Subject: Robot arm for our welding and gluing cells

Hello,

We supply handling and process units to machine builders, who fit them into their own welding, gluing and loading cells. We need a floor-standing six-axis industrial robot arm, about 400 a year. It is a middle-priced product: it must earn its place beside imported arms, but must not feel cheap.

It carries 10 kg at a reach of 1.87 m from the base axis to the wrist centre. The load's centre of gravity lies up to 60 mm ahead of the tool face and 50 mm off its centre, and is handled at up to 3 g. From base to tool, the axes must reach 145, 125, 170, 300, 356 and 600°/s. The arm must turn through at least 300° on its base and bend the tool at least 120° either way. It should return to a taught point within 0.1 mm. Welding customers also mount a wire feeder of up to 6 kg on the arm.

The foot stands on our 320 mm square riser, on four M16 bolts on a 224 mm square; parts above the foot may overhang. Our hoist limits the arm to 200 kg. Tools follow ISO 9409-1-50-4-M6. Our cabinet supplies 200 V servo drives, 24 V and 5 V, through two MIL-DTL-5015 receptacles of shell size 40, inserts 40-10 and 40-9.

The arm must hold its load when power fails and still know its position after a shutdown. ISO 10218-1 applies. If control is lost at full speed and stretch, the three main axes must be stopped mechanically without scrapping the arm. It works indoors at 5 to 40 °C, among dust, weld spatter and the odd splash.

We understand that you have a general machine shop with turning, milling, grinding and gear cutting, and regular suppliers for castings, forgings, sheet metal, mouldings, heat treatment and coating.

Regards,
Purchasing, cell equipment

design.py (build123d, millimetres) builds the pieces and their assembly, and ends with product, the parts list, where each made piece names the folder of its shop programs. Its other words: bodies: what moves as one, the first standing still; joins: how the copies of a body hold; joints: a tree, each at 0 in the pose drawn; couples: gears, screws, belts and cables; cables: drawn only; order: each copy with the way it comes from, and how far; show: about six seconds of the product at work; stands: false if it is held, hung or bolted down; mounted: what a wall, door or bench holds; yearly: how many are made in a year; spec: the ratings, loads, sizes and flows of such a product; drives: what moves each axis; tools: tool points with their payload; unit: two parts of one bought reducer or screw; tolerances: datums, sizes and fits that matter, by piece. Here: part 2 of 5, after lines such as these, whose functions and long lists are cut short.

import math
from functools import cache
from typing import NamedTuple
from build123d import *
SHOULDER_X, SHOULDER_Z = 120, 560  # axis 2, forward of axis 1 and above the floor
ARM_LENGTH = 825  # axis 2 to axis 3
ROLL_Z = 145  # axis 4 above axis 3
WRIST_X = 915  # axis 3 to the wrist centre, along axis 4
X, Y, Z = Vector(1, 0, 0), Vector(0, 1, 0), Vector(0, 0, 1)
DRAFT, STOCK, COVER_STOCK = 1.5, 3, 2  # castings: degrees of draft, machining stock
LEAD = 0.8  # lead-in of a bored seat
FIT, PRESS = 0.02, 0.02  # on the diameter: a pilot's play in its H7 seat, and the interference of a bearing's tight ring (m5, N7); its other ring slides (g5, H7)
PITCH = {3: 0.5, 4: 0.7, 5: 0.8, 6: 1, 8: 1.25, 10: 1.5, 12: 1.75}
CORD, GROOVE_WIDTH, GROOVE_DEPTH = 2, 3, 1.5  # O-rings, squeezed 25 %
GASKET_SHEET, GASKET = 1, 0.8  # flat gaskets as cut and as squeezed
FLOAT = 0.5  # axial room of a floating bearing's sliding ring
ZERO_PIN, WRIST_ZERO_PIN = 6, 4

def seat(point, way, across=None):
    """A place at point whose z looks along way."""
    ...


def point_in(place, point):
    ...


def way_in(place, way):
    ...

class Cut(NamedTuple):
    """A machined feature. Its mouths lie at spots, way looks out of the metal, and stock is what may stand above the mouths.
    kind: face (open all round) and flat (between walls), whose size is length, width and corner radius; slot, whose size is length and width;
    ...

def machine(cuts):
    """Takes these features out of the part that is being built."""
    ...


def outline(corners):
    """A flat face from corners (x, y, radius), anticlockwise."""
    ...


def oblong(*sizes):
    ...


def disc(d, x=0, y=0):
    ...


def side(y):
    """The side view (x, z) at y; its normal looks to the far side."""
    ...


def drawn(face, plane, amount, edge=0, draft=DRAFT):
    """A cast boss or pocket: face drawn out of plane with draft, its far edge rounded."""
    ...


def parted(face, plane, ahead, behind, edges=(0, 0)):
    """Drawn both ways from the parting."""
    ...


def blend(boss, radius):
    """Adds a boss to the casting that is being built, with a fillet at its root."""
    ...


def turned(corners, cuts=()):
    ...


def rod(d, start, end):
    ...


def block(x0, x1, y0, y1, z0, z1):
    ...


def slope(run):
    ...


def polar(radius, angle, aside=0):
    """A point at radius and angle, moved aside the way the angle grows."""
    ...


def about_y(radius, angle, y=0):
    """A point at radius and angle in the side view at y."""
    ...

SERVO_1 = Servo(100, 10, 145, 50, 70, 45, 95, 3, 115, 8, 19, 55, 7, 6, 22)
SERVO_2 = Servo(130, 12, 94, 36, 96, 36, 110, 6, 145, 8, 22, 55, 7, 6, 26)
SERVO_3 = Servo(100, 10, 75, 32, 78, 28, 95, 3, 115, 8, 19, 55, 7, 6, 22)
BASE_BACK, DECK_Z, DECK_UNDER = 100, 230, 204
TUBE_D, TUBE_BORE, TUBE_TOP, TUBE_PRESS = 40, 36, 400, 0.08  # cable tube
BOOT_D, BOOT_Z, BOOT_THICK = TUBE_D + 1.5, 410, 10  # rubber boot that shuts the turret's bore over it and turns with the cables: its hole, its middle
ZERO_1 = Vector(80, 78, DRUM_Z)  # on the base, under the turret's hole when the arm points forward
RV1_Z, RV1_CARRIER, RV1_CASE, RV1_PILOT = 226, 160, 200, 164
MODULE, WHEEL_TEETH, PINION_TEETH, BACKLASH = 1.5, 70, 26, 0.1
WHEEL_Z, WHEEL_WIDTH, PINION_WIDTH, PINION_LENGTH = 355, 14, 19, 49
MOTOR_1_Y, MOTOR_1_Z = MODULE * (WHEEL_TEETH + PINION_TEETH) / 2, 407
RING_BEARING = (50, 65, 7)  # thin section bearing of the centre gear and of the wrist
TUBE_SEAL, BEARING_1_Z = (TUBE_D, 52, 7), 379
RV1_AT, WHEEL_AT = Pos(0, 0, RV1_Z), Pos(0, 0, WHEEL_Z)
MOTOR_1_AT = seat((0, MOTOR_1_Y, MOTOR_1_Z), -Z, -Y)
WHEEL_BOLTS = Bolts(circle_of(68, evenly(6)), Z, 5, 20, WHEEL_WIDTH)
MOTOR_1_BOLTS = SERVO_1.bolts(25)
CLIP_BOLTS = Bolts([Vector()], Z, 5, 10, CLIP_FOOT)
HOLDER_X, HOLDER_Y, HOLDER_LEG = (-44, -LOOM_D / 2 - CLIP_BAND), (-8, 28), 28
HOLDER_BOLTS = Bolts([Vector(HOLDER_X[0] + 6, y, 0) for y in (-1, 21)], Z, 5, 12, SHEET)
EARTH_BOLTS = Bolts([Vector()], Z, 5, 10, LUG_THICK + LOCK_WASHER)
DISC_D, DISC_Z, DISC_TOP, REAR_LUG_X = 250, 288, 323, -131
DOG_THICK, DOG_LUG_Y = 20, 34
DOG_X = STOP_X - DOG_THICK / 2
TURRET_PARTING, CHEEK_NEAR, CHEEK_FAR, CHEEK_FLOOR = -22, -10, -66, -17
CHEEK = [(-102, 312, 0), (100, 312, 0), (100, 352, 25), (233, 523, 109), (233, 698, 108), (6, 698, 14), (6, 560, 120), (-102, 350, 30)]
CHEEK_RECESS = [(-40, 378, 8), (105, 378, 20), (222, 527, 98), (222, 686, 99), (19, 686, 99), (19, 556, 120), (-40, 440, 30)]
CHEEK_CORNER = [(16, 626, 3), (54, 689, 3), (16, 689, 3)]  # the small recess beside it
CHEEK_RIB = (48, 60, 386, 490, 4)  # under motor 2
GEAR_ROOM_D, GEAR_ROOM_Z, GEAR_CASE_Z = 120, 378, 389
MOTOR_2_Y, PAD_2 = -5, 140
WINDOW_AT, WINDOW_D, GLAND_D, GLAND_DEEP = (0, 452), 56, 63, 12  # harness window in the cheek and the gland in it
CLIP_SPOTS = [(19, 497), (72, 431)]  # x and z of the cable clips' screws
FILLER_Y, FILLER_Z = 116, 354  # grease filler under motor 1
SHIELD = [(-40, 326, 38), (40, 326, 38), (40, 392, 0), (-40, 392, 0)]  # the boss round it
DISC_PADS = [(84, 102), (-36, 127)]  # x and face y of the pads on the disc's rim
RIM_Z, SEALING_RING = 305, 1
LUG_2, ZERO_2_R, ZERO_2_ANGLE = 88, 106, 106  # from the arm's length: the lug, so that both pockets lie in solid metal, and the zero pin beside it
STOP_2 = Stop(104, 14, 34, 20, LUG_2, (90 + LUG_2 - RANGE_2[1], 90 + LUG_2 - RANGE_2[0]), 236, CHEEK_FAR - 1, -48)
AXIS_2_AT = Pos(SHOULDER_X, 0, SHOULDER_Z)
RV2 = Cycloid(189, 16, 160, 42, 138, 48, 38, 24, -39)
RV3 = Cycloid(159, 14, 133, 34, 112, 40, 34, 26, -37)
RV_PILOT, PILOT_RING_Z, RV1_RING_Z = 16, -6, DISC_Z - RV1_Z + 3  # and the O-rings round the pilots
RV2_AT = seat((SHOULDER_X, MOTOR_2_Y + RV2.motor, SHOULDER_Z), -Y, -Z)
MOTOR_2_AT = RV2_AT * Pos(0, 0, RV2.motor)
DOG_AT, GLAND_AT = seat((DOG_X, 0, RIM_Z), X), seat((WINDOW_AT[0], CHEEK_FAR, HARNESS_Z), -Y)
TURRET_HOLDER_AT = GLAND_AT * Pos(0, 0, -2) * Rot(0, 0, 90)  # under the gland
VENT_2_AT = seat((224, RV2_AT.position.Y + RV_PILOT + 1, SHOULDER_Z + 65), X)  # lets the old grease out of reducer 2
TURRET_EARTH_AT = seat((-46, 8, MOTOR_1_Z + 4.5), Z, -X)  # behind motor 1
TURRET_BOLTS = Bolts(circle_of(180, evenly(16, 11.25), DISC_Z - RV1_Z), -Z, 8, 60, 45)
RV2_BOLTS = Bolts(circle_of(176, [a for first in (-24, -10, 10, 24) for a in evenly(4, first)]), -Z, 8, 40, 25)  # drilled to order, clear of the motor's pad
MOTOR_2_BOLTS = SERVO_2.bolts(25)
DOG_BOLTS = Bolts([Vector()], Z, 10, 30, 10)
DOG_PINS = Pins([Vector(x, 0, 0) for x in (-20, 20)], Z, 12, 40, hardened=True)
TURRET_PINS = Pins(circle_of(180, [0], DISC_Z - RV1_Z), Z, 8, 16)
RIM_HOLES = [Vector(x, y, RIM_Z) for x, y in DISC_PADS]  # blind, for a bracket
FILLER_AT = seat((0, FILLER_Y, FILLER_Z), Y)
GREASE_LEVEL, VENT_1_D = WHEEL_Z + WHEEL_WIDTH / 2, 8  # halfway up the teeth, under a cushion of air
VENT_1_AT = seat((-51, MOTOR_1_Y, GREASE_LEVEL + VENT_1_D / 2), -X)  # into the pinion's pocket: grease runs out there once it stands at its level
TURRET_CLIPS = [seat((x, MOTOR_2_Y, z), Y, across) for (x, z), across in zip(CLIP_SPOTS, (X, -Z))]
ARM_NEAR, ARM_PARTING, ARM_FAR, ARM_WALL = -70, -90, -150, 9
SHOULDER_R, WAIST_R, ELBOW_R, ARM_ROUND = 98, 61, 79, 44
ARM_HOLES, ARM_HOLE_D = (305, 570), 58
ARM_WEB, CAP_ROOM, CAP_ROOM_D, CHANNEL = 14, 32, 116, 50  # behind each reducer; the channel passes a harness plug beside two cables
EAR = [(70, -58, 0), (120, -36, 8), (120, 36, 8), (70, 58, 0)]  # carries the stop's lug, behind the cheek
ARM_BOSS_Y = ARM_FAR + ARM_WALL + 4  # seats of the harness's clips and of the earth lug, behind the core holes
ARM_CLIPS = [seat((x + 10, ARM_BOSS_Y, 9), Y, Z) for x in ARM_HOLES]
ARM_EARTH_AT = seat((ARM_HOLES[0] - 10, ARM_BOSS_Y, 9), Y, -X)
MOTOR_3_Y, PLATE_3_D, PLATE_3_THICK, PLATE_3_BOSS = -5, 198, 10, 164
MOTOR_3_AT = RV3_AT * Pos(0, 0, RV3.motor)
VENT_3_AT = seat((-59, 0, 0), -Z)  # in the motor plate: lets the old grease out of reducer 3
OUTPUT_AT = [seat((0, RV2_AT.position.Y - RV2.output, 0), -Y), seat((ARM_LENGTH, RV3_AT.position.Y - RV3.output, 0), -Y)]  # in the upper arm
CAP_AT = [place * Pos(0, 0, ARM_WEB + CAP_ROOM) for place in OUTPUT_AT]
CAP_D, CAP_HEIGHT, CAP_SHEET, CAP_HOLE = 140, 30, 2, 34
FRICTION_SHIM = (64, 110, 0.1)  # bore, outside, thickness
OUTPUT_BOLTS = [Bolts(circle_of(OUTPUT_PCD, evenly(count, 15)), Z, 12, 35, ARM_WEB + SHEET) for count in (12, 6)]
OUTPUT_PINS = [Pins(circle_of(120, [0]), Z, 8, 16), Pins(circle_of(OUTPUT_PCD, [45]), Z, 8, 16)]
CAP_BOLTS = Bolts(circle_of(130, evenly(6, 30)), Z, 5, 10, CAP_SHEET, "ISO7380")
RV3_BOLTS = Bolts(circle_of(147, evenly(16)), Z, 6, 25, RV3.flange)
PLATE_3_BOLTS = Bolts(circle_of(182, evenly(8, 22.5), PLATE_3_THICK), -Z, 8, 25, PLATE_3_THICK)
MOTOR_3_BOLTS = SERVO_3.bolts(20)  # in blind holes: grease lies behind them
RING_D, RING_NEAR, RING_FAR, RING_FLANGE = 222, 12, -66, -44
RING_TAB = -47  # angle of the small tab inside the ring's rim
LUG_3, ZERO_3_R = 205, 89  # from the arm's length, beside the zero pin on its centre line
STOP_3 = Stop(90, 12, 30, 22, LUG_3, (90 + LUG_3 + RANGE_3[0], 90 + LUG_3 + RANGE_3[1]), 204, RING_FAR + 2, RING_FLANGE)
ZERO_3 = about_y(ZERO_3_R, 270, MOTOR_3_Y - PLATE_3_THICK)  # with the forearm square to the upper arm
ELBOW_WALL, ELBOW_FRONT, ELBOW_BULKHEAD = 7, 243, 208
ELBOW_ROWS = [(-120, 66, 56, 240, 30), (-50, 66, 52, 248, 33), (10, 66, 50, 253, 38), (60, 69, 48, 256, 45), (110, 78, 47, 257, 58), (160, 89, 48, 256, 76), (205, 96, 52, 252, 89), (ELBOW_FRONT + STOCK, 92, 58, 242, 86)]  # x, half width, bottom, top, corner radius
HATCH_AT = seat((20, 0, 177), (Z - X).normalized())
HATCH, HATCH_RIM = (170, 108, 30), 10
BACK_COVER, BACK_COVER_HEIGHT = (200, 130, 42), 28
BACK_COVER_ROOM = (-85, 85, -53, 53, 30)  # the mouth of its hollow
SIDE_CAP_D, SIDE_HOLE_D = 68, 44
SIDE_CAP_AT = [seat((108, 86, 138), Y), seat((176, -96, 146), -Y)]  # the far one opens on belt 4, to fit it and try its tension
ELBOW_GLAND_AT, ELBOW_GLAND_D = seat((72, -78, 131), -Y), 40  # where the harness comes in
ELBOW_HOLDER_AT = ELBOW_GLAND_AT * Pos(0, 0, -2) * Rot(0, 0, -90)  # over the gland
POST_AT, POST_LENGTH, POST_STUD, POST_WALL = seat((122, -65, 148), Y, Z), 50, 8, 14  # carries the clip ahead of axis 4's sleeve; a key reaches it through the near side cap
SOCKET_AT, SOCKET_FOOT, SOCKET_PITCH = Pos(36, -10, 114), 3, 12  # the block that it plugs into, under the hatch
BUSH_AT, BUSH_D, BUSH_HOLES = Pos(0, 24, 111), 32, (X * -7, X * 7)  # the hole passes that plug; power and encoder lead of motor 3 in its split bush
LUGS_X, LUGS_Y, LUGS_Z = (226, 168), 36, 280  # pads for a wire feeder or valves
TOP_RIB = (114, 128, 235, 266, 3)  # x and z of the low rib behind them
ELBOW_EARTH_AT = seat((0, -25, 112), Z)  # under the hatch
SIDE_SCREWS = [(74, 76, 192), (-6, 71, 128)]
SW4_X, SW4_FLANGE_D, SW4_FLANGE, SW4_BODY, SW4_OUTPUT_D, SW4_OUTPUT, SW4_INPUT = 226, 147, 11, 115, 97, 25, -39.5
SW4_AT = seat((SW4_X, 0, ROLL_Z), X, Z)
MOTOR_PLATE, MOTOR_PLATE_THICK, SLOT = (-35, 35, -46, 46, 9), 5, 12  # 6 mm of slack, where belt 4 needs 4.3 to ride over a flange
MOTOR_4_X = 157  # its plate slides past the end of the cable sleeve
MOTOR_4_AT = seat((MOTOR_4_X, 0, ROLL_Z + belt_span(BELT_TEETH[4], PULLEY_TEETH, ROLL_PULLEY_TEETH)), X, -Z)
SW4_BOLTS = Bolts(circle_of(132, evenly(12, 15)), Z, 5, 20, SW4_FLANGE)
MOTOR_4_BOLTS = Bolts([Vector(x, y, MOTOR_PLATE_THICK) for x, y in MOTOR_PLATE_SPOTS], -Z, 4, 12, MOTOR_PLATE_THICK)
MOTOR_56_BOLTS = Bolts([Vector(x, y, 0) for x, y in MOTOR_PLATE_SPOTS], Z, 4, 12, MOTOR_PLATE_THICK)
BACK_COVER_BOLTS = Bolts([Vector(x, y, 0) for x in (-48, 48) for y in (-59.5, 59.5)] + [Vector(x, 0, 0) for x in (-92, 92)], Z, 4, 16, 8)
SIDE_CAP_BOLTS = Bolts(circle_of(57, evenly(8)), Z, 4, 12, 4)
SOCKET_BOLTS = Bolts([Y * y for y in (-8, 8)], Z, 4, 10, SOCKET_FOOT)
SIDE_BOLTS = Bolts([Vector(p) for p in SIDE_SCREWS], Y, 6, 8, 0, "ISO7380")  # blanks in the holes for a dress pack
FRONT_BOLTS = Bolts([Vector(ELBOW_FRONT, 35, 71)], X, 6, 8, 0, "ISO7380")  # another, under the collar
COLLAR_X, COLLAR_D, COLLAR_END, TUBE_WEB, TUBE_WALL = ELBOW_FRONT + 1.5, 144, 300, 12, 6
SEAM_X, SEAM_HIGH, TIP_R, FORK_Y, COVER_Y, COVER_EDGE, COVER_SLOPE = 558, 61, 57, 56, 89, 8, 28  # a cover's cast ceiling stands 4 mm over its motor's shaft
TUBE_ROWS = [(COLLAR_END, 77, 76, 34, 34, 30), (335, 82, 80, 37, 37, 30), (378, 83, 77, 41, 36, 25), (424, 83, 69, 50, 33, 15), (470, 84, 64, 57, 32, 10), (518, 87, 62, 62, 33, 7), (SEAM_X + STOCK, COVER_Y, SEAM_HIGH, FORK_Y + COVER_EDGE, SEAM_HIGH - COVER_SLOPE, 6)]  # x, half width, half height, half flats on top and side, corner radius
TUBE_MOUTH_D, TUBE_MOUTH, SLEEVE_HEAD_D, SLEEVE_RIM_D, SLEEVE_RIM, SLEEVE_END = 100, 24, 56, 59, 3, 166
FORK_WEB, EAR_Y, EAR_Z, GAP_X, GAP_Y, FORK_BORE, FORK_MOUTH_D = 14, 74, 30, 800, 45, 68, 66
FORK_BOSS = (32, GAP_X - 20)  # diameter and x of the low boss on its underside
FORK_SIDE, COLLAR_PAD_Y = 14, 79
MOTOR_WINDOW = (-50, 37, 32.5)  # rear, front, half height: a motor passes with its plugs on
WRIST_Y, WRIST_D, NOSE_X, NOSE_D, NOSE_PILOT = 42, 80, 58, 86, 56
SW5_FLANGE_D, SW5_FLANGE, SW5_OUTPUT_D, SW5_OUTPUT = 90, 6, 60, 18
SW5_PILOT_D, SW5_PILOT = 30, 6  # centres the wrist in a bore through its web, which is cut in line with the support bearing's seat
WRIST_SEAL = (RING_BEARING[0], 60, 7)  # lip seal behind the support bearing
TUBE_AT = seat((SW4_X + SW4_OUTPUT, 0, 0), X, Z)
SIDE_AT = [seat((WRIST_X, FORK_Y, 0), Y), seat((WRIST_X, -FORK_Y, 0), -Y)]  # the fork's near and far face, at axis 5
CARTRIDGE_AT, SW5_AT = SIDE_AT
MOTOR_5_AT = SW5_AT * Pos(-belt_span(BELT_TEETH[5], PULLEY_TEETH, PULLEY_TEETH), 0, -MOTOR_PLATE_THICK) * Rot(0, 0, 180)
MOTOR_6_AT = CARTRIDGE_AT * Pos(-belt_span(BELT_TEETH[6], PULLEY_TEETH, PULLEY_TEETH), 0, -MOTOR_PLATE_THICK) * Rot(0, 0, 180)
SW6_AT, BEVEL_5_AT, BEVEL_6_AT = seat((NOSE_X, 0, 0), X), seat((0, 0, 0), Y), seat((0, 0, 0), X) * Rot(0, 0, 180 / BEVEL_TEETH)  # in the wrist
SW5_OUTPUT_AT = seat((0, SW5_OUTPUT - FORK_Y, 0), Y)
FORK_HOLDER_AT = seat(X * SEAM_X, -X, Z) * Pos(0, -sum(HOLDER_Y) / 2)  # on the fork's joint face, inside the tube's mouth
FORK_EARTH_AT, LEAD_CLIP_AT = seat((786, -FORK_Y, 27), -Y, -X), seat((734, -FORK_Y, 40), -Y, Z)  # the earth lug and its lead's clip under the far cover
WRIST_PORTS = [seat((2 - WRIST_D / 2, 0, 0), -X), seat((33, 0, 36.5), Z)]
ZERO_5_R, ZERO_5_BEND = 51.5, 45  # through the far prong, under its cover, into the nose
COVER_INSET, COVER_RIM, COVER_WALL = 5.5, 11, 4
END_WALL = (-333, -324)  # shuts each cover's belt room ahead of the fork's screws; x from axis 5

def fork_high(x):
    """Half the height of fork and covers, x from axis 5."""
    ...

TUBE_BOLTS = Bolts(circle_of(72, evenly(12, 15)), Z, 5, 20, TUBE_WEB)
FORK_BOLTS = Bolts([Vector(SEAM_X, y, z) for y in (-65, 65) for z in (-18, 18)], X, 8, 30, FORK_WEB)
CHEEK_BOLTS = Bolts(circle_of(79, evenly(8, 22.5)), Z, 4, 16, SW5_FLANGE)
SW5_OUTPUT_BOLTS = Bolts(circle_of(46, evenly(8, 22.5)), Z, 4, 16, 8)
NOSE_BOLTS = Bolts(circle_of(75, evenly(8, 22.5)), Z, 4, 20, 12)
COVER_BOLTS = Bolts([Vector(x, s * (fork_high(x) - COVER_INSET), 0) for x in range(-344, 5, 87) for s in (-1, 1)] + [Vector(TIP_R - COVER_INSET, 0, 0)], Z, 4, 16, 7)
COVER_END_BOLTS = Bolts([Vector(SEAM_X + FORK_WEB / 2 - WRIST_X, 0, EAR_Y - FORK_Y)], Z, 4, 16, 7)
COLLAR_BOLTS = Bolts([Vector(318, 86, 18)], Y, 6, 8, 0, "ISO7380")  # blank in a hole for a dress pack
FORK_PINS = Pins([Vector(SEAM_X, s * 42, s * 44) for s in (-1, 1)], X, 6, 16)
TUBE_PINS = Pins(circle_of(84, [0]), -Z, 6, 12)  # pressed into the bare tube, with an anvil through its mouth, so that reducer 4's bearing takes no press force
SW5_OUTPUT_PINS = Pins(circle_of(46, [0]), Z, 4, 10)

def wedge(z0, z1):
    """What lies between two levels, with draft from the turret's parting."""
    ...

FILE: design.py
@cache
def turret_skin():
    parting, p = side(TURRET_PARTING), TURRET_PARTING
    with BuildPart(mode=Mode.PRIVATE) as foot:
        with BuildSketch(Plane.XY.offset(DISC_Z - 10)):
            Circle(DISC_D / 2)
            add(outline([(DOG_X + 4, p, 0), (DOG_X + 2.5, DOG_LUG_Y, 4), (REAR_LUG_X + 1.5, 26, 4), (REAR_LUG_X, p, 0), (REAR_LUG_X + 0.2, -30, 4), (DOG_X + 3.7, -DOG_LUG_Y, 4)]))  # lugs
            for x, y in DISC_PADS:
                add(outline([(x - 16, y - 45, 0), (x + 16, y - 45, 0), (x + 14.5, y + STOCK, 3), (x - 14.5, y + STOCK, 3)]))
        extrude(amount=DISC_TOP - DISC_Z + 15)
        add(wedge(DISC_Z - 5.6, DISC_TOP + 1), mode=Mode.INTERSECT)
    with BuildPart(mode=Mode.PRIVATE) as case:  # gear case under motor 1
        with BuildSketch(Plane.XY.offset(DISC_TOP - 10)):
            add(outline([(76, p, 0), (74, 20, 30), (52, 72, 12), (36, 92, 0), (-36, 92, 0), (-56, 92, 5), (-76, p, 0), (-66, -72, 52), (66, -72, 52)]))
            with Locations((0, MOTOR_1_Y)):
                Circle(43)
        extrude(amount=GEAR_CASE_Z - DISC_TOP + 18)
        add(wedge(DISC_Z, GEAR_CASE_Z + 5), mode=Mode.INTERSECT)
    with BuildPart() as turret:
        add(parted(outline(CHEEK), parting, p - CHEEK_FAR, CHEEK_NEAR - p, (8, 3)))
        add(parted(oblong(SHOULDER_X - 8, SHOULDER_X + 28, 685, 714, 4), parting, 18, 8, (2, 2)))  # pointer to the arm's pad
        add(drawn(outline(CHEEK_RECESS), side(CHEEK_NEAR + 1), CHEEK_NEAR + 1 - CHEEK_FLOOR, 3, draft=4), mode=Mode.SUBTRACT)
        add(drawn(outline(CHEEK_CORNER), side(CHEEK_NEAR + 1), 5, draft=4), mode=Mode.SUBTRACT)
        blend(drawn(oblong(SHOULDER_X - PAD_2 / 2, SHOULDER_X + PAD_2 / 2, SHOULDER_Z - PAD_2 / 2, SHOULDER_Z + PAD_2 / 2, 12), parting, p - MOTOR_2_Y - STOCK), 3)
        add(drawn(disc(30, SHOULDER_X, SHOULDER_Z + 104), parting, p - CHEEK_NEAR + 1, 2))  # seat for a dress pack's clamp
        add([drawn(disc(20, *spot), parting, p - MOTOR_2_Y - 2) for spot in CLIP_SPOTS])
        blend(foot.part, 5)
        add([case.part, drawn(outline(SHIELD), side(MOTOR_1_Y - 2), MOTOR_1_Y - 2 - FILLER_Y - 2, 3), drawn(oblong(*CHEEK_RIB), parting, p - MOTOR_2_Y + 2, 3)])
        add(drawn(oblong(-55, 55, GEAR_CASE_Z - 3, MOTOR_1_Z + 7, 6), parting, p - MOTOR_1_Y - 52, 3))  # pad of motor 1
        axis = (SHOULDER_X, SHOULDER_Z)
        add(drawn(disc(RV2.flange_d - 2, *axis), side(CHEEK_FAR - 1), CHEEK_FAR - 1 - RV2_AT.position.Y + STOCK), mode=Mode.SUBTRACT)
        add(drawn(disc(RV2.body_d - 5, *axis), side(CHEEK_FAR), CHEEK_FAR - RV2_AT.position.Y - RV_PILOT + 2), mode=Mode.SUBTRACT)
        add([drawn(disc(WINDOW_D + 2, *WINDOW_AT), side(CHEEK_FAR - 1), CHEEK_FAR - 1 - p), drawn(disc(WINDOW_D, *WINDOW_AT), side(CHEEK_FLOOR + 1), CHEEK_FLOOR + 1 - p)], mode=Mode.SUBTRACT)
        add(drawn(outline([(40, 400, 8), (116, 400, 8), (141, 434, 8), (40, 434, 8)]), side(CHEEK_FAR - 1), CHEEK_FAR + 33, 5), mode=Mode.SUBTRACT)  # lightening pocket
        add([STOP_2.groove().moved(AXIS_2_AT), drawn(oblong(-30, 30, SHOULDER_Z - 34, SHOULDER_Z + 62, 6), side(STOP_2.mouth), STOP_2.mouth - STOP_2.floor)], mode=Mode.SUBTRACT)  # the stop's groove, open at the cheek's back edge
    return turret.part


@cache
def turret_room():
    with BuildPart() as room:
        add(turned([(0, DISC_Z - 10), (GEAR_ROOM_D, DISC_Z - 10), (GEAR_ROOM_D, GEAR_ROOM_Z, 4), (0, GEAR_ROOM_Z)]))
        add(rod(56, (0, MOTOR_1_Y, DISC_TOP + 6), (0, MOTOR_1_Y, MOTOR_1_Z - 2)))
    return room.part


def holder_cuts(place):
    (x0, x1), (y0, y1) = HOLDER_X, HOLDER_Y
    return [Cut("flat", "seat of the clip bracket", [Vector(x0 + x1, y0 + y1) / 2], Z, (x1 - x0 + 6, y1 - y0 + 6, 6), stock=6, along=X).on(place), HOLDER_BOLTS.on(place).tapped("clip bracket")]


TURRET_CUTS = [
    Cut("face", "joint face", [Z * DISC_Z], -Z, (2 * DOG_X + 40, DISC_D + 40, 40), stock=6.5),
    Cut("seat", "reducer 1", [Z * DISC_Z], -Z, RV1_PILOT, 7, cored=GEAR_ROOM_D),
    Cut("seat", "centre gear's bearing", [Z * GEAR_ROOM_Z], -Z, RING_BEARING[1], BEARING_1_Z + RING_BEARING[2] + FLOAT - GEAR_ROOM_Z),
    Cut("recess", "relief for the inner ring", [Z * (BEARING_1_Z + RING_BEARING[2] + FLOAT)], -Z, TUBE_SEAL[1] + 6, 1 - FLOAT),
    Cut("seat", "tube seal", [Z * (BEARING_1_Z + RING_BEARING[2] + 1)], -Z, TUBE_SEAL[1], TUBE_SEAL[2] + 1),
    Cut("recess", "cable tube", [Z * (BEARING_1_Z + 16)], -Z, BOOT_D, 35),
    Cut("ream", "zero of axis 1", [Vector(-ZERO_1.X, -ZERO_1.Y, DISC_Z)], -Z, ZERO_PIN, DISC_TOP - DISC_Z + 1),
    Cut("ream", "zero of axis 2, arm upright", [point_in(AXIS_2_AT, about_y(ZERO_2_R, 90 + ZERO_2_ANGLE, STOP_2.floor))], -Y, ZERO_PIN, 10),
    *[cut.on(AXIS_2_AT) for cut in STOP_2.pockets()],
    Cut("flat", "pad of motor 1", [Vector(0, MOTOR_1_Y + 4, MOTOR_1_Z)], Z, (140, 112, 10), stock=8),
    Cut("seat", "motor 1", [MOTOR_1_AT.position], Z, SERVO_1.pilot, SERVO_1.pilot_height + GROOVE_DEPTH),
    MOTOR_1_BOLTS.on(MOTOR_1_AT).tapped("motor 1"),
    Cut("recess", "earth terminal", [TURRET_EARTH_AT.position], Z, 22, 0, 3),
    EARTH_BOLTS.on(TURRET_EARTH_AT).tapped("earth terminal"),
    TURRET_BOLTS.on(RV1_AT).tapped("reducer 1"),
    TURRET_PINS.slotted("dowel of reducer 1").on(RV1_AT),
    Cut("seat", "harness gland", [GLAND_AT.position], -Y, GLAND_D, GLAND_DEEP, cored=WINDOW_D - 4),
    *holder_cuts(TURRET_HOLDER_AT),
    Cut("recess", "flange of reducer 2", [RV2_AT.position], -Y, RV2.flange_d + 3, 0, 23, cored=RV2.body_d - 10),
    Cut("seat", "reducer 2", [RV2_AT.position], -Y, RV2.body_d, RV_PILOT + 1, cored=RV2.body_d - 10),
    Cut("recess", "floor behind reducer 2", [RV2_AT.position + Y * (RV_PILOT + 1)], -Y, RV2.body_d - 30, 0, 3.5),
    Cut("face", "pad of motor 2", [MOTOR_2_AT.position], Y, (PAD_2 + 2, PAD_2, 10), stock=STOCK + 0.5),
    Cut("seat", "motor 2", [MOTOR_2_AT.position], Y, SERVO_2.pilot, SERVO_2.pilot_height + 1),
    Cut("recess", "input gear", [MOTOR_2_AT.position - Y * (SERVO_2.pilot_height + 1)], Y, 50, 17),
    Cut("groove", "O-ring of motor 2", [MOTOR_2_AT.position], Y, SERVO_2.pilot + 8),
    MOTOR_2_BOLTS.on(MOTOR_2_AT).tapped("motor 2"),
    RV2_BOLTS.on(RV2_AT).sunk("reducer 2", 3),
    RV2_BOLTS.on(RV2_AT).cleared("reducer 2"),
    Cut("tap", "dress pack", [Vector(SHOULDER_X + x, CHEEK_NEAR - 1, SHOULDER_Z + 104) for x in (-7, 7)], Y, 5, 10, pitch=PITCH[5]),
    Cut("tap", "pointer", [Vector(SHOULDER_X + x, TURRET_PARTING + 8, 706) for x in (3, 17)], Y, 4, 8, pitch=PITCH[4]),
    Cut("recess", "cable clips", [place.position for place in TURRET_CLIPS], Y, 22, 0, 3),
    *[CLIP_BOLTS.on(place).tapped("cable clip") for place in TURRET_CLIPS],
    Cut("flat", "rim pads", RIM_HOLES, Y, (36, 46, 10), stock=5),
    Cut("tap", "rim pads", RIM_HOLES, Y, 10, 14, pitch=PITCH[10]),
    Cut("recess", "grease filler", [FILLER_AT.position], Y, 20, 0, 3),
    Cut("tap", "grease filler", [FILLER_AT.position], Y, 10, 10, pitch=1),
    Cut("drill", "grease filler", [FILLER_AT.position], Y, 8, 34),
    Cut("recess", "vent of the gear room", [VENT_1_AT.position], -X, 16, 0, 11),
    Cut("tap", "vent of the gear room", [VENT_1_AT.position], -X, 10, 10, pitch=1),
    Cut("drill", "vent of the gear room", [VENT_1_AT.position], -X, VENT_1_D, 27),
    Cut("recess", "grease vent", [VENT_2_AT.position], X, 16, 0, 7),
    Cut("tap", "grease vent", [VENT_2_AT.position], X, 10, 10, pitch=1),
    Cut("drill", "grease vent", [VENT_2_AT.position], X, 8, 66),
    Cut("face", "seat of the dog", [Vector(DOG_X, 0, RIM_Z)], X, (80, 60, 10), stock=5),
    DOG_BOLTS.on(DOG_AT).tapped("dog"),
    DOG_PINS.on(DOG_AT).seated("dowels of the dog"),
]


def make_turret():
    with BuildPart() as turret:
        add(turret_skin())
        add(turret_room(), mode=Mode.SUBTRACT)
        machine(TURRET_CUTS)
    return turret.part


def arm_outline(inset):
    """Two bosses, and a hollow arc on each side that touches both."""
    low, high = 100, 1e5
    while high - low > 1e-7:
        radius = (low + high) / 2
        first, second = (math.sqrt((radius + r) ** 2 - (radius + WAIST_R) ** 2) for r in (SHOULDER_R, ELBOW_R))
        low, high = (radius, high) if first + second < ARM_LENGTH else (low, radius)
    centre, ends = Vector(first, radius + WAIST_R), (Vector(), X * ARM_LENGTH)
    a, b = (end + (centre - end).normalized() * (r - inset) for end, r in zip(ends, (SHOULDER_R, ELBOW_R)))
    waist, below = Vector(first, WAIST_R - inset), lambda p: Vector(p.X, -p.Y)
    arcs = [(below(a), below(waist), below(b)), (below(b), X * (ARM_LENGTH + ELBOW_R - inset), b), (b, waist, a), (a, X * (inset - SHOULDER_R), below(a))]
    return Face(Wire([Edge.make_three_point_arc(*arc) for arc in arcs]))


def arm_body(inset, edge):
    return parted(arm_outline(inset), side(ARM_PARTING), ARM_PARTING - ARM_FAR - inset, ARM_NEAR - ARM_PARTING - inset, (ARM_ROUND - inset, edge))


@cache
def arm_skin():
    with BuildPart() as arm:
        add(arm_body(0, 6))
        near = side(ARM_NEAR - 1)
        add([drawn(disc(ARM_HOLE_D + 10, x), near, -3, draft=20) for x in ARM_HOLES])  # rims of the core holes
        add(drawn(oblong(664, 708, -12, 46, 6), near, -2.5, draft=10))  # pad for a block that narrows axis 3's range
        add(drawn(oblong(140, 170, -62, -52, 3), near, -2.5, draft=10))  # pad under the turret's pointer
        add(parted(outline(EAR).rotate(Axis.Z, LUG_2), side(ARM_PARTING), 14, ARM_NEAR - ARM_PARTING, (5, 0)))
        for stop, x in ((STOP_2, 0), (STOP_3, ARM_LENGTH)):
            blend(drawn(stop.lug().moved(Pos(x, 0)), near, ARM_NEAR - 1 - stop.tip), 3)
        for place, reducer in zip(OUTPUT_AT, (RV2, RV3)):
            add(drawn(disc(reducer.output_d - 5, place.position.X), side(ARM_NEAR + 1), ARM_NEAR + 1 - place.position.Y - STOCK), mode=Mode.SUBTRACT)
        for place in CAP_AT:
            add(drawn(disc(CAP_D + 34, place.position.X), side(ARM_FAR - 1), ARM_FAR - 1 - place.position.Y + STOCK, draft=30), mode=Mode.SUBTRACT)
    return arm.part


@cache
def arm_room():
    with BuildPart() as room:
        add(arm_body(ARM_WALL, 4))
        add([rod(2 * r + 6, (x, ARM_NEAR, 0), (x, ARM_FAR, 0)) for x, r in ((0, SHOULDER_R), (ARM_LENGTH, ELBOW_R + 14))], mode=Mode.SUBTRACT)
        for place, way in zip(OUTPUT_AT, (1, -1)):
            x, web = place.position.X, place.position.Y - ARM_WEB
            add(rod(CAP_ROOM_D, (x, web - 2, 0), (x, ARM_FAR - 1, 0)))
            add(Solid.extrude(Plane.YZ.offset(x) * oblong(web - CAP_ROOM + 4, web - 9, -CHANNEL / 2, CHANNEL / 2, 5), X * way * 115))  # harness channel
        add([rod(ARM_HOLE_D, (x, ARM_PARTING + 2, 0), (x, ARM_NEAR + 3, 0)) for x in ARM_HOLES])
        add([drawn(disc(18, place.position.X, place.position.Z), side(ARM_FAR + 1), ARM_FAR - 1 - ARM_BOSS_Y) for place in (*ARM_CLIPS, ARM_EARTH_AT)], mode=Mode.SUBTRACT)
    return room.part


ARM_CUTS = [
    Cut("ream", "zero of axis 2", [about_y(ZERO_2_R, ZERO_2_ANGLE, ARM_NEAR)], Y, ZERO_PIN, 36),
    Cut("ream", "zero of axis 3", [Vector(ARM_LENGTH - ZERO_3_R, ARM_NEAR, 0)], Y, ZERO_PIN, 10),
    Cut("recess", "clips and earth terminal", [place.position for place in (*ARM_CLIPS, ARM_EARTH_AT)], Y, 20, 0, 3),
    *[CLIP_BOLTS.on(place).tapped("harness clip", ARM_BOSS_Y - ARM_FAR) for place in ARM_CLIPS],
    EARTH_BOLTS.on(ARM_EARTH_AT).tapped("earth terminal", ARM_BOSS_Y - ARM_FAR),
    Cut("tap", "pad under the pointer", [Vector(x, ARM_NEAR + 1.5, -57) for x in (147, 163)], Y, 4, 6, pitch=PITCH[4]),
]
for place, cap, reducer, bolts, pins in zip(OUTPUT_AT, CAP_AT, (RV2, RV3), OUTPUT_BOLTS, OUTPUT_PINS):
    step = reducer.output - reducer.body - 2
    ARM_CUTS += [
        Cut("recess", "room for the reducer's case", [place.position + Y * step], Y, reducer.body_d + 6, 0, ARM_NEAR - place.position.Y - step + 0.5, cored=reducer.output_d - 10),
        Cut("seat", "reducer's output", [place.position + Y * step], Y, reducer.output_d, step + FRICTION_SHIM[2]),
        Cut("recess", "seat of the cap", [cap.position], -Y, CAP_D + 4, 0, 6, cored=CAP_ROOM_D),
        Cut("recess", "web", [place.position - Y * ARM_WEB], -Y, CAP_ROOM_D - 2, 0, 2.5),
        bolts.on(place).cleared("reducer's output", 0.5),
        pins.slotted("dowel").on(place),
        Cut("tap", "grease port", [place.position - Y * ARM_WEB], -Y, 10, ARM_WEB + 2, pitch=1),
        CAP_BOLTS.on(cap).tapped("cap"),
    ]


def make_upper_arm():
    with BuildPart() as arm:
        add(arm_skin())
        add(arm_room(), mode=Mode.SUBTRACT)
        machine(ARM_CUTS)
    return arm.part


def elbow_body(wall):
    """Lofted along axis 4; top and bottom lean in from the parting at y = 0."""
    sections = []
    for x, half, z0, z1, corner in ELBOW_ROWS:
        w, low, high, r, lean = half - wall, z0 + wall, z1 - wall, corner - wall, slope(half)
        sections.append(Plane.YZ.offset(x) * outline([(0, low, 0), (w, low + lean, r), (w, high - lean, r), (0, high, 0), (-w, high - lean, r), (-w, low + lean, r)]))
    return Solid.make_loft([s.outer_wire() for s in sections])


def hatch_beyond(depth):
    return block(-250, 250, -150, 150, -depth, 200).moved(HATCH_AT)


ELBOW_BOSSES = [(place, SIDE_CAP_D + 2) for place in SIDE_CAP_AT] + [(ELBOW_GLAND_AT, ELBOW_GLAND_D + 16)]


@cache
def elbow_skin():
    middle = side(0)
    with BuildPart() as housing:
        add(elbow_body(0))
        add(hatch_beyond(-STOCK), mode=Mode.SUBTRACT)
        add(parted(disc(RING_D), middle, -RING_FAR, RING_NEAR, (5, 2.5)))
        add(parted(outline([(60, 14, 0), (140, 32, 10), (156, 18, 5), (178, 32, 5), (184, 74, 0), (60, 74, 0)]), middle, 48, 4, (5, 2)))  # gusset, with a lug for a block that narrows axis 3's range
        for x in LUGS_X:
            add(parted(oblong(x - 11, x + 11, 205, LUGS_Z + 4, 3), middle, LUGS_Y + 11, LUGS_Y + 11, (2, 2)))
        add(parted(oblong(*TOP_RIB), middle, LUGS_Y, LUGS_Y, (2, 2)))
        add(drawn(oblong(142, 190, 92, 122, 4), side(50), -44, 2))  # pad for a bracket
        for place, d in ELBOW_BOSSES:
            x, y, z = place.position
            add(drawn(disc(d, x, z), side(math.copysign(50, y)), -math.copysign(abs(y) + STOCK - 50, y)))
        add([drawn(disc(18, x, z), side(50), 48 - y) for x, y, z in SIDE_SCREWS])
        add(drawn(oblong(HOLDER_X[0] - 1, HOLDER_X[1], HOLDER_Y[0] - 1, HOLDER_Y[1] + 1, 4), Plane(ELBOW_HOLDER_AT).offset(-12), 12 + STOCK))  # pad of the clip bracket
        add(drawn(disc(PLATE_3_D + 20), side(120), 118), mode=Mode.SUBTRACT)  # recess of motor 3
        add(drawn(oblong(PLATE_3_D / 2 + 2.5, RING_D / 2 - 2, -5, 5, 1.5).rotate(Axis.Z, RING_TAB), side(1), 1 - RING_NEAR + 1))
        add(drawn(disc(STOP_3.groove_d + 4), side(-120), -120 - STOP_3.mouth), mode=Mode.SUBTRACT)
        add([STOP_3.groove(), drawn(disc(PLATE_3_BOSS + 3), side(STOP_3.mouth), STOP_3.mouth - RING_FLANGE)], mode=Mode.SUBTRACT)  # the stop's groove, round reducer 3
        add([drawn(disc(PLATE_3_BOSS - 5), side(RING_FLANGE - 1), RING_FLANGE - 1), drawn(disc(PLATE_3_BOSS - 7), side(3), 3)], mode=Mode.SUBTRACT)
    return housing.part


@cache
def elbow_room():
    length, width, corner = HATCH
    lugs = MOTOR_4_BOLTS.on(MOTOR_4_AT).spots
    with BuildPart() as room:
        add(elbow_body(ELBOW_WALL))
        add([hatch_beyond(HATCH_RIM), block(ELBOW_BULKHEAD, 260, -110, 110, 30, 270)], mode=Mode.SUBTRACT)
        add(rod(RING_D + 6, (0, -110, 0), (0, 110, 0)), mode=Mode.SUBTRACT)
        add([rod(d - 4, point_in(place, Z * -15), point_in(place, Z * 10)) for place, d in ELBOW_BOSSES], mode=Mode.SUBTRACT)  # metal for their threads and seats
        add([rod(14, p, p + Y * 18) for p in HOLDER_BOLTS.on(ELBOW_HOLDER_AT).spots] + [rod(16, POST_AT.position, POST_AT.position - Y * POST_WALL)], mode=Mode.SUBTRACT)
        add([rod(14, p - Z * 14, p + Z * 2) for p in SOCKET_BOLTS.on(SOCKET_AT).spots], mode=Mode.SUBTRACT)
        add(Solid.extrude(oblong(-length / 2, length / 2, -width / 2, width / 2, corner).moved(HATCH_AT * Pos(0, 0, STOCK + 1)), way_in(HATCH_AT, -Z) * (HATCH_RIM + STOCK + 3)))
        x, z = MOTOR_4_X + MOTOR_PLATE_THICK, MOTOR_4_AT.position.Z
        add([block(x + 3, x + 18, y0, y1, z - 33, z + 9) for y0, y1 in ((33, 110), (-110, -33))], mode=Mode.SUBTRACT)  # lugs of motor 4
        add([rod(10, p - X * 2, p + X * 5) for p in lugs], mode=Mode.SUBTRACT)
        add(rod(SW4_BODY - 6, (ELBOW_BULKHEAD - 2, 0, ROLL_Z), (SW4_X + 5, 0, ROLL_Z)))
        add(rod(SW4_FLANGE_D - 3, (SW4_X + STOCK, 0, ROLL_Z), (ELBOW_FRONT + STOCK + 1, 0, ROLL_Z)))
    return room.part


ELBOW_CUTS = [
    Cut("recess", "motor plate", [Y * (MOTOR_3_Y - PLATE_3_THICK)], Y, PLATE_3_D + 2, 0, 17.5, cored=PLATE_3_BOSS - 10),
    Cut("seat", "motor plate", [Y * (MOTOR_3_Y - PLATE_3_THICK)], Y, PLATE_3_BOSS, MOTOR_3_Y - PLATE_3_THICK - RING_FLANGE + 1, cored=PLATE_3_BOSS - 10),
    PLATE_3_BOLTS.on(MOTOR_3_AT).tapped("motor plate"),
    Cut("ream", "zero of axis 3", [ZERO_3], Y, ZERO_PIN, ZERO_3.Y - RING_FLANGE + 1),
    *STOP_3.pockets(),
    *[Cut("recess", "side cap", [place.position], way_in(place, Z), SIDE_CAP_D + 4, 0, STOCK + 1) for place in SIDE_CAP_AT],
    *[Cut("seat", "side cap", [place.position], way_in(place, Z), SIDE_HOLE_D, 36) for place in SIDE_CAP_AT],
    *[SIDE_CAP_BOLTS.on(place).tapped("side cap") for place in SIDE_CAP_AT],
    Cut("recess", "dress pack bosses", SIDE_BOLTS.spots, Y, 20, 0, 3),
    SIDE_BOLTS.tapped("dress pack"),
    Cut("recess", "pad of the harness gland", [ELBOW_GLAND_AT.position], -Y, ELBOW_GLAND_D + 20, 0, STOCK + 1),
    Cut("seat", "harness gland", [ELBOW_GLAND_AT.position], -Y, ELBOW_GLAND_D, GLAND_DEEP),

    Cut("recess", "way of the harness", [point_in(ELBOW_GLAND_AT, Z * -GLAND_DEEP)], -Y, CAP_HOLE, 8),
    *holder_cuts(ELBOW_HOLDER_AT),
    Cut("recess", "clip post", [POST_AT.position - Y * POST_WALL], -Y, 12, 0, 5),
    CLIP_BOLTS.on(seat(POST_AT.position - Y * POST_WALL, -Y)).tapped("clip post", POST_WALL),
    Cut("recess", "foot of the harness socket", SOCKET_BOLTS.on(SOCKET_AT).spots, Z, 16, 0, 3),
    SOCKET_BOLTS.on(SOCKET_AT).tapped("harness socket"),
    Cut("face", "front face", [Vector(ELBOW_FRONT, 0, ROLL_Z)], X, (230, 230, 40), stock=STOCK + 1),
    Cut("recess", "flange of reducer 4", [SW4_AT.position], X, SW4_FLANGE_D + 3, 0, ELBOW_FRONT - SW4_X, cored=SW4_BODY - 10),
    Cut("seat", "reducer 4", [SW4_AT.position], X, SW4_BODY, SW4_X - ELBOW_BULKHEAD + 1, cored=SW4_BODY - 10),
    SW4_BOLTS.on(SW4_AT).tapped("reducer 4"),
    FRONT_BOLTS.tapped("dress pack"),
    Cut("flat", "zero slot of axis 4", [Vector(ELBOW_FRONT - 3, COLLAR_PAD_Y + 5, ROLL_Z)], X, (28, ZERO_PIN, 2.5), stock=3),
    Cut("face", "top pads", [Vector(sum(LUGS_X) / 2, 0, LUGS_Z)], Z, (110, 130, 10), stock=5),
    Cut("flat", "between the top pads", [Vector(sum(LUGS_X) / 2, 0, 258)], Z, (110, 2 * LUGS_Y - 22, 10), stock=LUGS_Z - 257),
    Cut("tap", "top pads", [Vector(x, y, LUGS_Z) for x in LUGS_X for y in (-LUGS_Y, LUGS_Y)], Z, 8, 14, pitch=PITCH[8]),
    Cut("recess", "flange of the lead bush", [BUSH_AT.position], Z, BUSH_D + 6, 0, 4),
    Cut("seat", "lead bush", [BUSH_AT.position], Z, BUSH_D, 8),
    Cut("recess", "earth terminal", [ELBOW_EARTH_AT.position], Z, 22, 0, 3),
    EARTH_BOLTS.on(ELBOW_EARTH_AT).tapped("earth terminal"),
    Cut("recess", "lugs of motor 4", MOTOR_4_BOLTS.on(MOTOR_4_AT).spots, -X, 12, 0, 2.5),
    MOTOR_4_BOLTS.on(MOTOR_4_AT).tapped("motor 4"),
    Cut("face", "hatch", [HATCH_AT.position], way_in(HATCH_AT, Z), (380, 190, 40), stock=STOCK + 1),
    BACK_COVER_BOLTS.on(HATCH_AT).tapped("back cover", HATCH_RIM + 2),
]


def make_elbow_housing():
    with BuildPart() as housing:
        add(elbow_skin())
        add(elbow_room(), mode=Mode.SUBTRACT)
        machine(ELBOW_CUTS)
    return housing.part


@cache
def back_cover_skin():
    length, width, corner = BACK_COVER
    with BuildPart() as cover:
        add(drawn(oblong(-length / 2, length / 2, -width / 2, width / 2, corner), Plane.XY.offset(-COVER_STOCK), BACK_COVER_HEIGHT + COVER_STOCK, 20, 3))
    return cover.part


@cache
def back_cover_room():
    with BuildPart() as room:
        add(drawn(oblong(*BACK_COVER_ROOM), Plane.XY.offset(-COVER_STOCK), BACK_COVER_HEIGHT + COVER_STOCK - 5, 12, 3))
    return room.part


BACK_COVER_CUTS = [
    Cut("face", "joint face", [Z * GASKET], -Z, (BACK_COVER[0] + 10, BACK_COVER[1] + 10, 20), stock=COVER_STOCK + GASKET),
    Cut("flat", "notches of the side screws", [p + Y * math.copysign(5, p.Y) for p in BACK_COVER_BOLTS.heads if p.Y], Z, (9, 19, 4.4), stock=BACK_COVER_HEIGHT - 8),
    Cut("flat", "notches of the end screws", [p + X * math.copysign(5, p.X) for p in BACK_COVER_BOLTS.heads if not p.Y], Z, (19, 9, 4.4), stock=BACK_COVER_HEIGHT - 8),
    BACK_COVER_BOLTS.cleared("cover screws", 1),
]


def make_elbow_cover():
    with BuildPart() as cover:
        add(back_cover_skin())
        add(back_cover_room(), mode=Mode.SUBTRACT)
        machine(BACK_COVER_CUTS)
    return cover.part


def tube_body(wall):
    """Lofted from the round root to the eight-sided section of fork and covers; the sides lean in from the parting at z = 0."""
    sections = []
    for x, half, high, top, flat, corner in TUBE_ROWS:
        w, h, a, b, r = half - wall, high - wall, top - wall / 2, flat - wall / 3, max(corner - wall, 4)
        quarter = [(w - slope(b) + 0.4, b, r), (a, h, r)]
        upper = [(w + 0.4, 0, 0), *quarter, *((-y, z, r) for y, z, r in quarter[::-1])]
        sections.append(Plane.YZ.offset(x) * outline(upper + [(-y, -z, r) for y, z, r in upper]))
    return Solid.make_loft([s.outer_wire() for s in sections])


@cache
def tube_skin():
    with BuildPart() as tube:
        add(tube_body(0))
        blend(rod(COLLAR_D, (COLLAR_X - STOCK, 0, 0), (COLLAR_END + 1, 0, 0)), 3)
        add(parted(oblong(COLLAR_X + 4, COLLAR_END - 5, 50, COLLAR_PAD_Y, 3), Plane.XY, 33, 33, (2, 2)))  # pad for the zero slot of axis 4
        x, y, z = COLLAR_BOLTS.spots[0]
        add(parted(oblong(x - 10, x + 10, 60, y + 2.5, 2), Plane.XY, z + 10, 6, (2, 2)))
    return tube.part


@cache
def tube_room():
    web = TUBE_AT.position.X + TUBE_WEB
    with BuildPart() as room:
        add(tube_body(TUBE_WALL))
        add([block(COLLAR_END - 1, COLLAR_END + 8, -90, 90, -90, 90), block(SEAM_X - TUBE_MOUTH, SEAM_X + 10, -90, 90, -90, 90)], mode=Mode.SUBTRACT)
        add(turned([(0, COLLAR_X - STOCK - 1), (SLEEVE_HEAD_D - 6, COLLAR_X - STOCK - 1), (SLEEVE_HEAD_D - 6, web + 2), (COLLAR_D - 18, web + 2, 4), (COLLAR_D - 18, COLLAR_END + 12), (0, COLLAR_END + 12)]).moved(seat((0, 0, 0), X)))
        add(rod(TUBE_MOUTH_D, (SEAM_X - TUBE_MOUTH - 2, 0, 0), (SEAM_X + STOCK + 1, 0, 0)))
    return room.part


TUBE_CUTS = [
    Cut("face", "collar", [X * COLLAR_X], -X, (COLLAR_D + 20, COLLAR_D + 20, 40), stock=STOCK + 1),
    Cut("recess", "room for the reducer's body", [X * COLLAR_X], -X, SW4_BODY + 5, TUBE_AT.position.X - COLLAR_X - 3, cored=SLEEVE_HEAD_D - 8),
    Cut("seat", "reducer 4", [TUBE_AT.position - X * 3], -X, SW4_OUTPUT_D, 3, cored=SLEEVE_HEAD_D - 8),
    Cut("recess", "rim of the cable sleeve", [TUBE_AT.position], -X, SLEEVE_RIM_D, SLEEVE_RIM, cored=SLEEVE_HEAD_D - 8),
    Cut("recess", "cable sleeve", [TUBE_AT.position + X * SLEEVE_RIM], -X, SLEEVE_HEAD_D, TUBE_WEB, cored=SLEEVE_HEAD_D - 8),
    Cut("back", "screw seat", [TUBE_AT.position + X * (TUBE_WEB + 4)], -X, 86, 0, 4, cored=SLEEVE_HEAD_D),
    TUBE_BOLTS.on(TUBE_AT).cleared("reducer 4", 2.5),
    Cut("face", "fork face", [X * SEAM_X], X, (2 * COVER_Y + 30, 2 * SEAM_HIGH + 30, 40), stock=STOCK + 1),
    FORK_BOLTS.tapped("fork"),
    FORK_PINS.seated("dowels"),
    TUBE_PINS.on(TUBE_AT).seated("dowel of reducer 4"),
    Cut("recess", "dress pack boss", COLLAR_BOLTS.spots, Y, 16, 0, 3),
    COLLAR_BOLTS.tapped("dress pack"),
    Cut("flat", "zero slot of axis 4", [Vector(COLLAR_X + 8, COLLAR_PAD_Y - 3, 0)], Y, (16, ZERO_PIN, 2.5), stock=3.5),
]


def make_forearm_tube():
    with BuildPart() as tube:
        add(tube_skin())
        add(tube_room(), mode=Mode.SUBTRACT)
        machine(TUBE_CUTS)
    return tube.part


def fork_outline(rear, inset=0):
    """The side view of fork and covers about axis 5, from x = rear to the round tip."""
    lean = math.atan2(SEAM_HIGH - TIP_R, WRIST_X - SEAM_X)
    r = TIP_R - inset
    x, y = r * math.sin(lean), r * math.cos(lean)
    high = y + (x - rear) * math.tan(lean)
    return Face(Wire([Edge.make_line((rear, -high), (x, -y)), Edge.make_three_point_arc((x, -y), (r, 0), (x, y)), Edge.make_line((x, y), (rear, high)), Edge.make_line((rear, high), (rear, -high))]))


@cache
def fork_skin():
    with BuildPart() as fork:
        add(parted(oblong(SEAM_X - 4, WRIST_X + TIP_R + 5, -FORK_Y - 4, FORK_Y + 4, 0), Plane.XY, SEAM_HIGH + 2, SEAM_HIGH + 2))
        add(Solid.extrude(side(70) * fork_outline(SEAM_X - WRIST_X - 10).moved(Pos(WRIST_X, 0)), Y * -140), mode=Mode.INTERSECT)
        add(parted(oblong(SEAM_X - 4, SEAM_X + FORK_WEB + STOCK, -EAR_Y - STOCK, EAR_Y + STOCK, 0), Plane.XY, EAR_Z + 2, EAR_Z + 2))
        add(drawn(disc(*FORK_BOSS), Plane.XY.offset(-TIP_R), -4.5, 1.5, draft=10))
        reach, more = SEAM_HIGH + 2, slope(SEAM_HIGH + 2)
        gap = oblong(GAP_X - more, WRIST_X + 100, -GAP_Y - more, GAP_Y + more, 16)
        add([drawn(gap, Plane.XY.offset(reach), -reach), drawn(gap, Plane.XY.offset(-reach), reach)], mode=Mode.SUBTRACT)
    return fork.part


@cache
def fork_room():
    rear, front, high = MOTOR_WINDOW
    with BuildPart() as room:
        for x in (SEAM_X + FORK_WEB, GAP_X - 9):
            with BuildSketch(Plane.YZ.offset(x)):
                RectangleRounded(2 * (FORK_Y - FORK_SIDE), 2 * fork_high(x - WRIST_X) - 2 * TUBE_WALL, 12)
        loft()
        add(rod(FORK_MOUTH_D, (SEAM_X - 5, 0, 0), (SEAM_X + FORK_WEB + 1, 0, 0)))
        for x in (MOTOR_5_AT.position.X, MOTOR_6_AT.position.X):
            add(Solid.extrude(side(FORK_Y + 5) * oblong(x + rear, x + front, -high, high, 5), Y * -(2 * FORK_Y + 10)))
    return room.part


FORK_CUTS = [
    Cut("face", "joint face", [X * SEAM_X], -X, (2 * EAR_Y + 30, 2 * SEAM_HIGH + 30, 40), stock=5),
    FORK_BOLTS.cleared("fork screws", STOCK + 1),
    FORK_PINS.entered("first dowel")._replace(spots=FORK_PINS.spots[:1]),
    FORK_PINS.slotted("second dowel", FORK_PINS.spots[0]),
    HOLDER_BOLTS.on(FORK_HOLDER_AT).tapped("clip bracket", FORK_WEB),
    EARTH_BOLTS.on(FORK_EARTH_AT).tapped("earth terminal"),
    CLIP_BOLTS.on(LEAD_CLIP_AT).tapped("clip of the earth lead", FORK_SIDE),
    Cut("ream", "zero of axis 5", [point_in(SW5_AT, polar(ZERO_5_R, -ZERO_5_BEND))], -Y, WRIST_ZERO_PIN, FORK_Y - GAP_Y + 1),
]
for place, motor in zip(SIDE_AT, (MOTOR_6_AT, MOTOR_5_AT)):
    way, ear, tip = way_in(place, Z), SEAM_X + FORK_WEB, WRIST_X + TIP_R + 15
    FORK_CUTS += [
        Cut("flat", "front of the ear", [X * (ear + 11) + way * (FORK_Y + 4)], way, (22, 2 * EAR_Z + 30, 10), stock=EAR_Y - FORK_Y),
        Cut("flat", "side", [X * (ear + tip) / 2 + way * FORK_Y], way, (tip - ear, 2 * SEAM_HIGH + 22, 10), stock=4.5),
        Cut("flat", "beside the ear", [Vector(SEAM_X + 8, 0, s * (EAR_Z + 22)) + way * FORK_Y for s in (-1, 1)], way, (50, 44, 10), stock=EAR_Y - FORK_Y + 4),
        Cut("face", "ear", [X * (SEAM_X + FORK_WEB / 2) + way * EAR_Y], way, (30, 2 * EAR_Z + 20, 10), stock=4),
        Cut("seat", "axis 5", [place.position], way, FORK_BORE, FORK_Y - GAP_Y + 1),
        CHEEK_BOLTS.on(place).tapped("axis 5", FORK_Y - GAP_Y),
        Cut("flat", "pocket of the motor plate", [motor.position], way, (2 * MOTOR_PLATE[1] + SLOT + 1, 2 * MOTOR_PLATE[3] + 1, 8), stock=MOTOR_PLATE_THICK),
        MOTOR_56_BOLTS.on(motor).tapped("motor plate", FORK_SIDE - MOTOR_PLATE_THICK),
        COVER_BOLTS.on(place).tapped("cover", FORK_Y - GAP_Y),
        COVER_END_BOLTS.on(place).tapped("cover"),
    ]


def make_wrist_fork():
    with BuildPart() as fork:
        add(fork_skin())
        add(fork_room(), mode=Mode.SUBTRACT)
        machine(FORK_CUTS)
    return fork.part


COVER_REAR, COVER_CROWN = SEAM_X - WRIST_X + 1.5, COVER_Y - FORK_Y


def cover_body(rows):
    """Lofted through the side view at levels (inset, z); the rear end has draft."""
    return Solid.make_loft([fork_outline(COVER_REAR + slope(z + COVER_STOCK), inset).moved(Pos(0, 0, z)).outer_wire() for inset, z in rows], ruled=True)


@cache
def cover_skin():
    with BuildPart() as cover:
        add(cover_body([(0, -COVER_STOCK), (0.3, COVER_EDGE), (COVER_SLOPE - 2, COVER_CROWN - 1.5), (COVER_SLOPE + 3, COVER_CROWN)]))
    return cover.part


@cache
def cover_room():
    with BuildPart() as room:
        add(cover_body([(COVER_RIM, -COVER_STOCK), (COVER_RIM + 0.4, COVER_EDGE + 1.5), (COVER_SLOPE + 1.5, COVER_CROWN - COVER_WALL)]))
        add(drawn(oblong(COVER_REAR - 2, COVER_REAR + 15, -8, 8, 2), Plane.XY.offset(COVER_CROWN - 1), EAR_Y - COVER_Y - 1), mode=Mode.SUBTRACT)  # pad on the fork's ear
        add(drawn(oblong(END_WALL[0] - 0.5, END_WALL[1] + 0.5, -SEAM_HIGH, SEAM_HIGH, 0), Plane.XY.offset(COVER_CROWN), -COVER_CROWN - COVER_STOCK - 1, draft=1), mode=Mode.SUBTRACT)
    return room.part


COVER_CUTS = [
    Cut("face", "joint face", [Vector((SEAM_X - WRIST_X + TIP_R) / 2, 0, GASKET)], -Z, (WRIST_X - SEAM_X + TIP_R + 10, 2 * SEAM_HIGH + 5, 2), stock=COVER_STOCK + GASKET),
    Cut("flat", "pad", COVER_END_BOLTS.spots, -Z, (26, 26, 5), stock=2.5),
    COVER_BOLTS.sunk("cover screws", 12),
    Cut("recess", "room for the flanges at axis 5", [Vector()], -Z, SW5_FLANGE_D + 2, SW5_FLANGE + 0.5, cored=SW5_FLANGE_D - 10),
    Cut("flat", "notch of the end screw", [p - X * 5 for p in COVER_END_BOLTS.heads], Z, (19, 9, 4.4), stock=COVER_Y - EAR_Y - COVER_END_BOLTS.grip + 1),
    COVER_BOLTS.cleared("cover screws", 1),
    COVER_END_BOLTS.cleared("end screw", 1),
]


def make_forearm_cover():
    with BuildPart() as cover:
        add(cover_skin())
        add(cover_room(), mode=Mode.SUBTRACT)
        machine(COVER_CUTS)
    return cover.part


@cache
def wrist_skin():
    with BuildPart() as wrist:
        add(rod(WRIST_D, (0, -WRIST_Y - STOCK, 0), (0, WRIST_Y + STOCK, 0)))
        blend(turned([(0, 0), (60, 0), (76, 26), (NOSE_D - 2, 42), (NOSE_D - 1, NOSE_X + STOCK), (0, NOSE_X + STOCK)]).moved(seat((0, 0, 0), X, Z)), 3)
    return wrist.part


@cache
def wrist_room():
    floor = SW5_OUTPUT_AT.position.Y + SW5_OUTPUT_BOLTS.grip
    with BuildPart() as room:
        add(rod(SW5_OUTPUT_D - 6, (0, floor + 2, 0), (0, WRIST_Y + STOCK + 1, 0)))
        add(rod(NOSE_PILOT - 8, (0, 0, 0), (NOSE_X + STOCK + 1, 0, 0)))
    return room.part


WRIST_CUTS = [
    Cut("recess", "reducer side", [Y * -WRIST_Y], -Y, WRIST_D + 2, 0, STOCK + 0.5),
    Cut("recess", "face for reducer 5", [Y * -WRIST_Y], -Y, SW5_OUTPUT_D + 1, WRIST_Y + SW5_OUTPUT_AT.position.Y),
    Cut("seat", "pilot of reducer 5", [SW5_OUTPUT_AT.position], -Y, SW5_PILOT_D, SW5_OUTPUT_BOLTS.grip + STOCK),
    SW5_OUTPUT_BOLTS.on(SW5_OUTPUT_AT).cleared("reducer 5", 2.5),
    SW5_OUTPUT_PINS.on(SW5_OUTPUT_AT).eased("dowel of reducer 5", SW5_OUTPUT_BOLTS.grip + 2),
    Cut("ream", "zero of axis 5", [Vector(ZERO_5_R, -NOSE_D / 2, 0)], -Y, WRIST_ZERO_PIN, 7),
    *[Cut("recess", "grease port", [place.position], way_in(place, Z), 16, 0, 6) for place in WRIST_PORTS],
    *[Cut("tap", "grease port", [place.position], way_in(place, Z), 10, 15, pitch=1) for place in WRIST_PORTS],
    Cut("recess", "bearing side", [Y * WRIST_Y], Y, WRIST_D + 2, 0, STOCK + 0.5, cored=SW5_OUTPUT_D - 8),
    Cut("recess", "gear room", [Y * WRIST_Y], Y, WRIST_SEAL[1] - 2, WRIST_Y - SW5_OUTPUT_AT.position.Y - SW5_OUTPUT_BOLTS.grip),
    Cut("seat", "support bearing", [Y * WRIST_Y], Y, RING_BEARING[1] - PRESS, RING_BEARING[2], cored=WRIST_SEAL[1] - 2),
    Cut("seat", "wrist seal", [Y * (WRIST_Y - RING_BEARING[2])], Y, WRIST_SEAL[1], FLOAT + WRIST_SEAL[2], cored=WRIST_SEAL[1] - 2),
    Cut("face", "nose", [X * NOSE_X], X, (NOSE_D + 20, NOSE_D + 20, 25), stock=STOCK + 1),
    Cut("seat", "reducer 6", [X * NOSE_X], X, NOSE_PILOT, 15, cored=NOSE_PILOT - 10),
    NOSE_BOLTS.on(SW6_AT).tapped("reducer 6"),
]


def make_wrist_housing():
    with BuildPart() as wrist:
        add(wrist_skin())
        add(wrist_room(), mode=Mode.SUBTRACT)
        machine(WRIST_CUTS)
    return wrist.part


# ================================================================ turned pieces: corners (diameter, z, chamfer) unless they face outward
TUBE_LENGTH, TUBE_SEAT, TUBE_JOURNAL = TUBE_TOP - DECK_UNDER, RV1_Z - DECK_UNDER, 34
CABLE_TUBE = [(TUBE_BORE, 0, 0.5), (TUBE_D + TUBE_PRESS, 0, 0.8), (TUBE_D + TUBE_PRESS, TUBE_SEAT), (TUBE_D + 2, TUBE_SEAT), (TUBE_D + 2, TUBE_LENGTH - TUBE_JOURNAL - 2), (TUBE_D, TUBE_LENGTH - TUBE_JOURNAL), (TUBE_D, TUBE_LENGTH, 1), (TUBE_BORE, TUBE_LENGTH, 0.5)]

WHEEL_D, PINION_D, WHEEL_PILOT, WHEEL_BORE, JOURNAL_Z = MODULE * (WHEEL_TEETH + 2), MODULE * (PINION_TEETH + 2), 56, 44, BEARING_1_Z - WHEEL_Z
CENTRE_WHEEL = [(WHEEL_PILOT, 0, 0.5), (WHEEL_D, 0), (WHEEL_D, WHEEL_WIDTH), (55, WHEEL_WIDTH), (55, JOURNAL_Z), (RING_BEARING[0] + PRESS, JOURNAL_Z), (RING_BEARING[0] + PRESS, JOURNAL_Z + RING_BEARING[2], 0.5), (WHEEL_BORE, JOURNAL_Z + RING_BEARING[2], 0.5), (WHEEL_BORE, 4), (WHEEL_PILOT, 4)]
WHEEL_CUTS = [WHEEL_BOLTS.cleared("centre gear")]
PINION = [(SERVO_1.shaft_d, 0, 0.5), (32, 0, 0.5), (32, PINION_LENGTH - PINION_WIDTH), (PINION_D, PINION_LENGTH - PINION_WIDTH), (PINION_D, PINION_LENGTH), (SERVO_1.shaft_d, PINION_LENGTH, 0.5)]
PINION_KEYWAY = SERVO_1.shaft_d / 2 + 2.8  # DIN 6885, 6 x 6

PLATE_3_LENGTH, PLATE_3_WEB = -RV3.motor, -RV3.motor - RV_PILOT - 1
ELBOW_PLATE = [(SERVO_3.pilot, 0, LEAD), (PLATE_3_D, 0, 1), (PLATE_3_D, PLATE_3_THICK), (PLATE_3_BOSS - 0.1, PLATE_3_THICK), (PLATE_3_BOSS - 0.1, PLATE_3_LENGTH, 1), (RV3.body_d, PLATE_3_LENGTH, LEAD), (RV3.body_d, PLATE_3_WEB), (50, PLATE_3_WEB), (50, SERVO_3.pilot_height + GROOVE_DEPTH), (SERVO_3.pilot, SERVO_3.pilot_height + GROOVE_DEPTH)]
ELBOW_PLATE_CUTS = [
    MOTOR_3_BOLTS.tapped("motor 3"),
    Cut("tap", "grease vent", [VENT_3_AT.position], -Z, 10, PLATE_3_WEB + 2, pitch=1),
    PLATE_3_BOLTS.cleared("elbow housing"),
    Cut("drill", "way of the zero pin", [X * ZERO_3.Z], -Z, ZERO_PIN + 2, PLATE_3_THICK + 0.5),
    RV3_BOLTS.on(Pos(0, 0, PLATE_3_LENGTH)).tapped("reducer 3"),
]
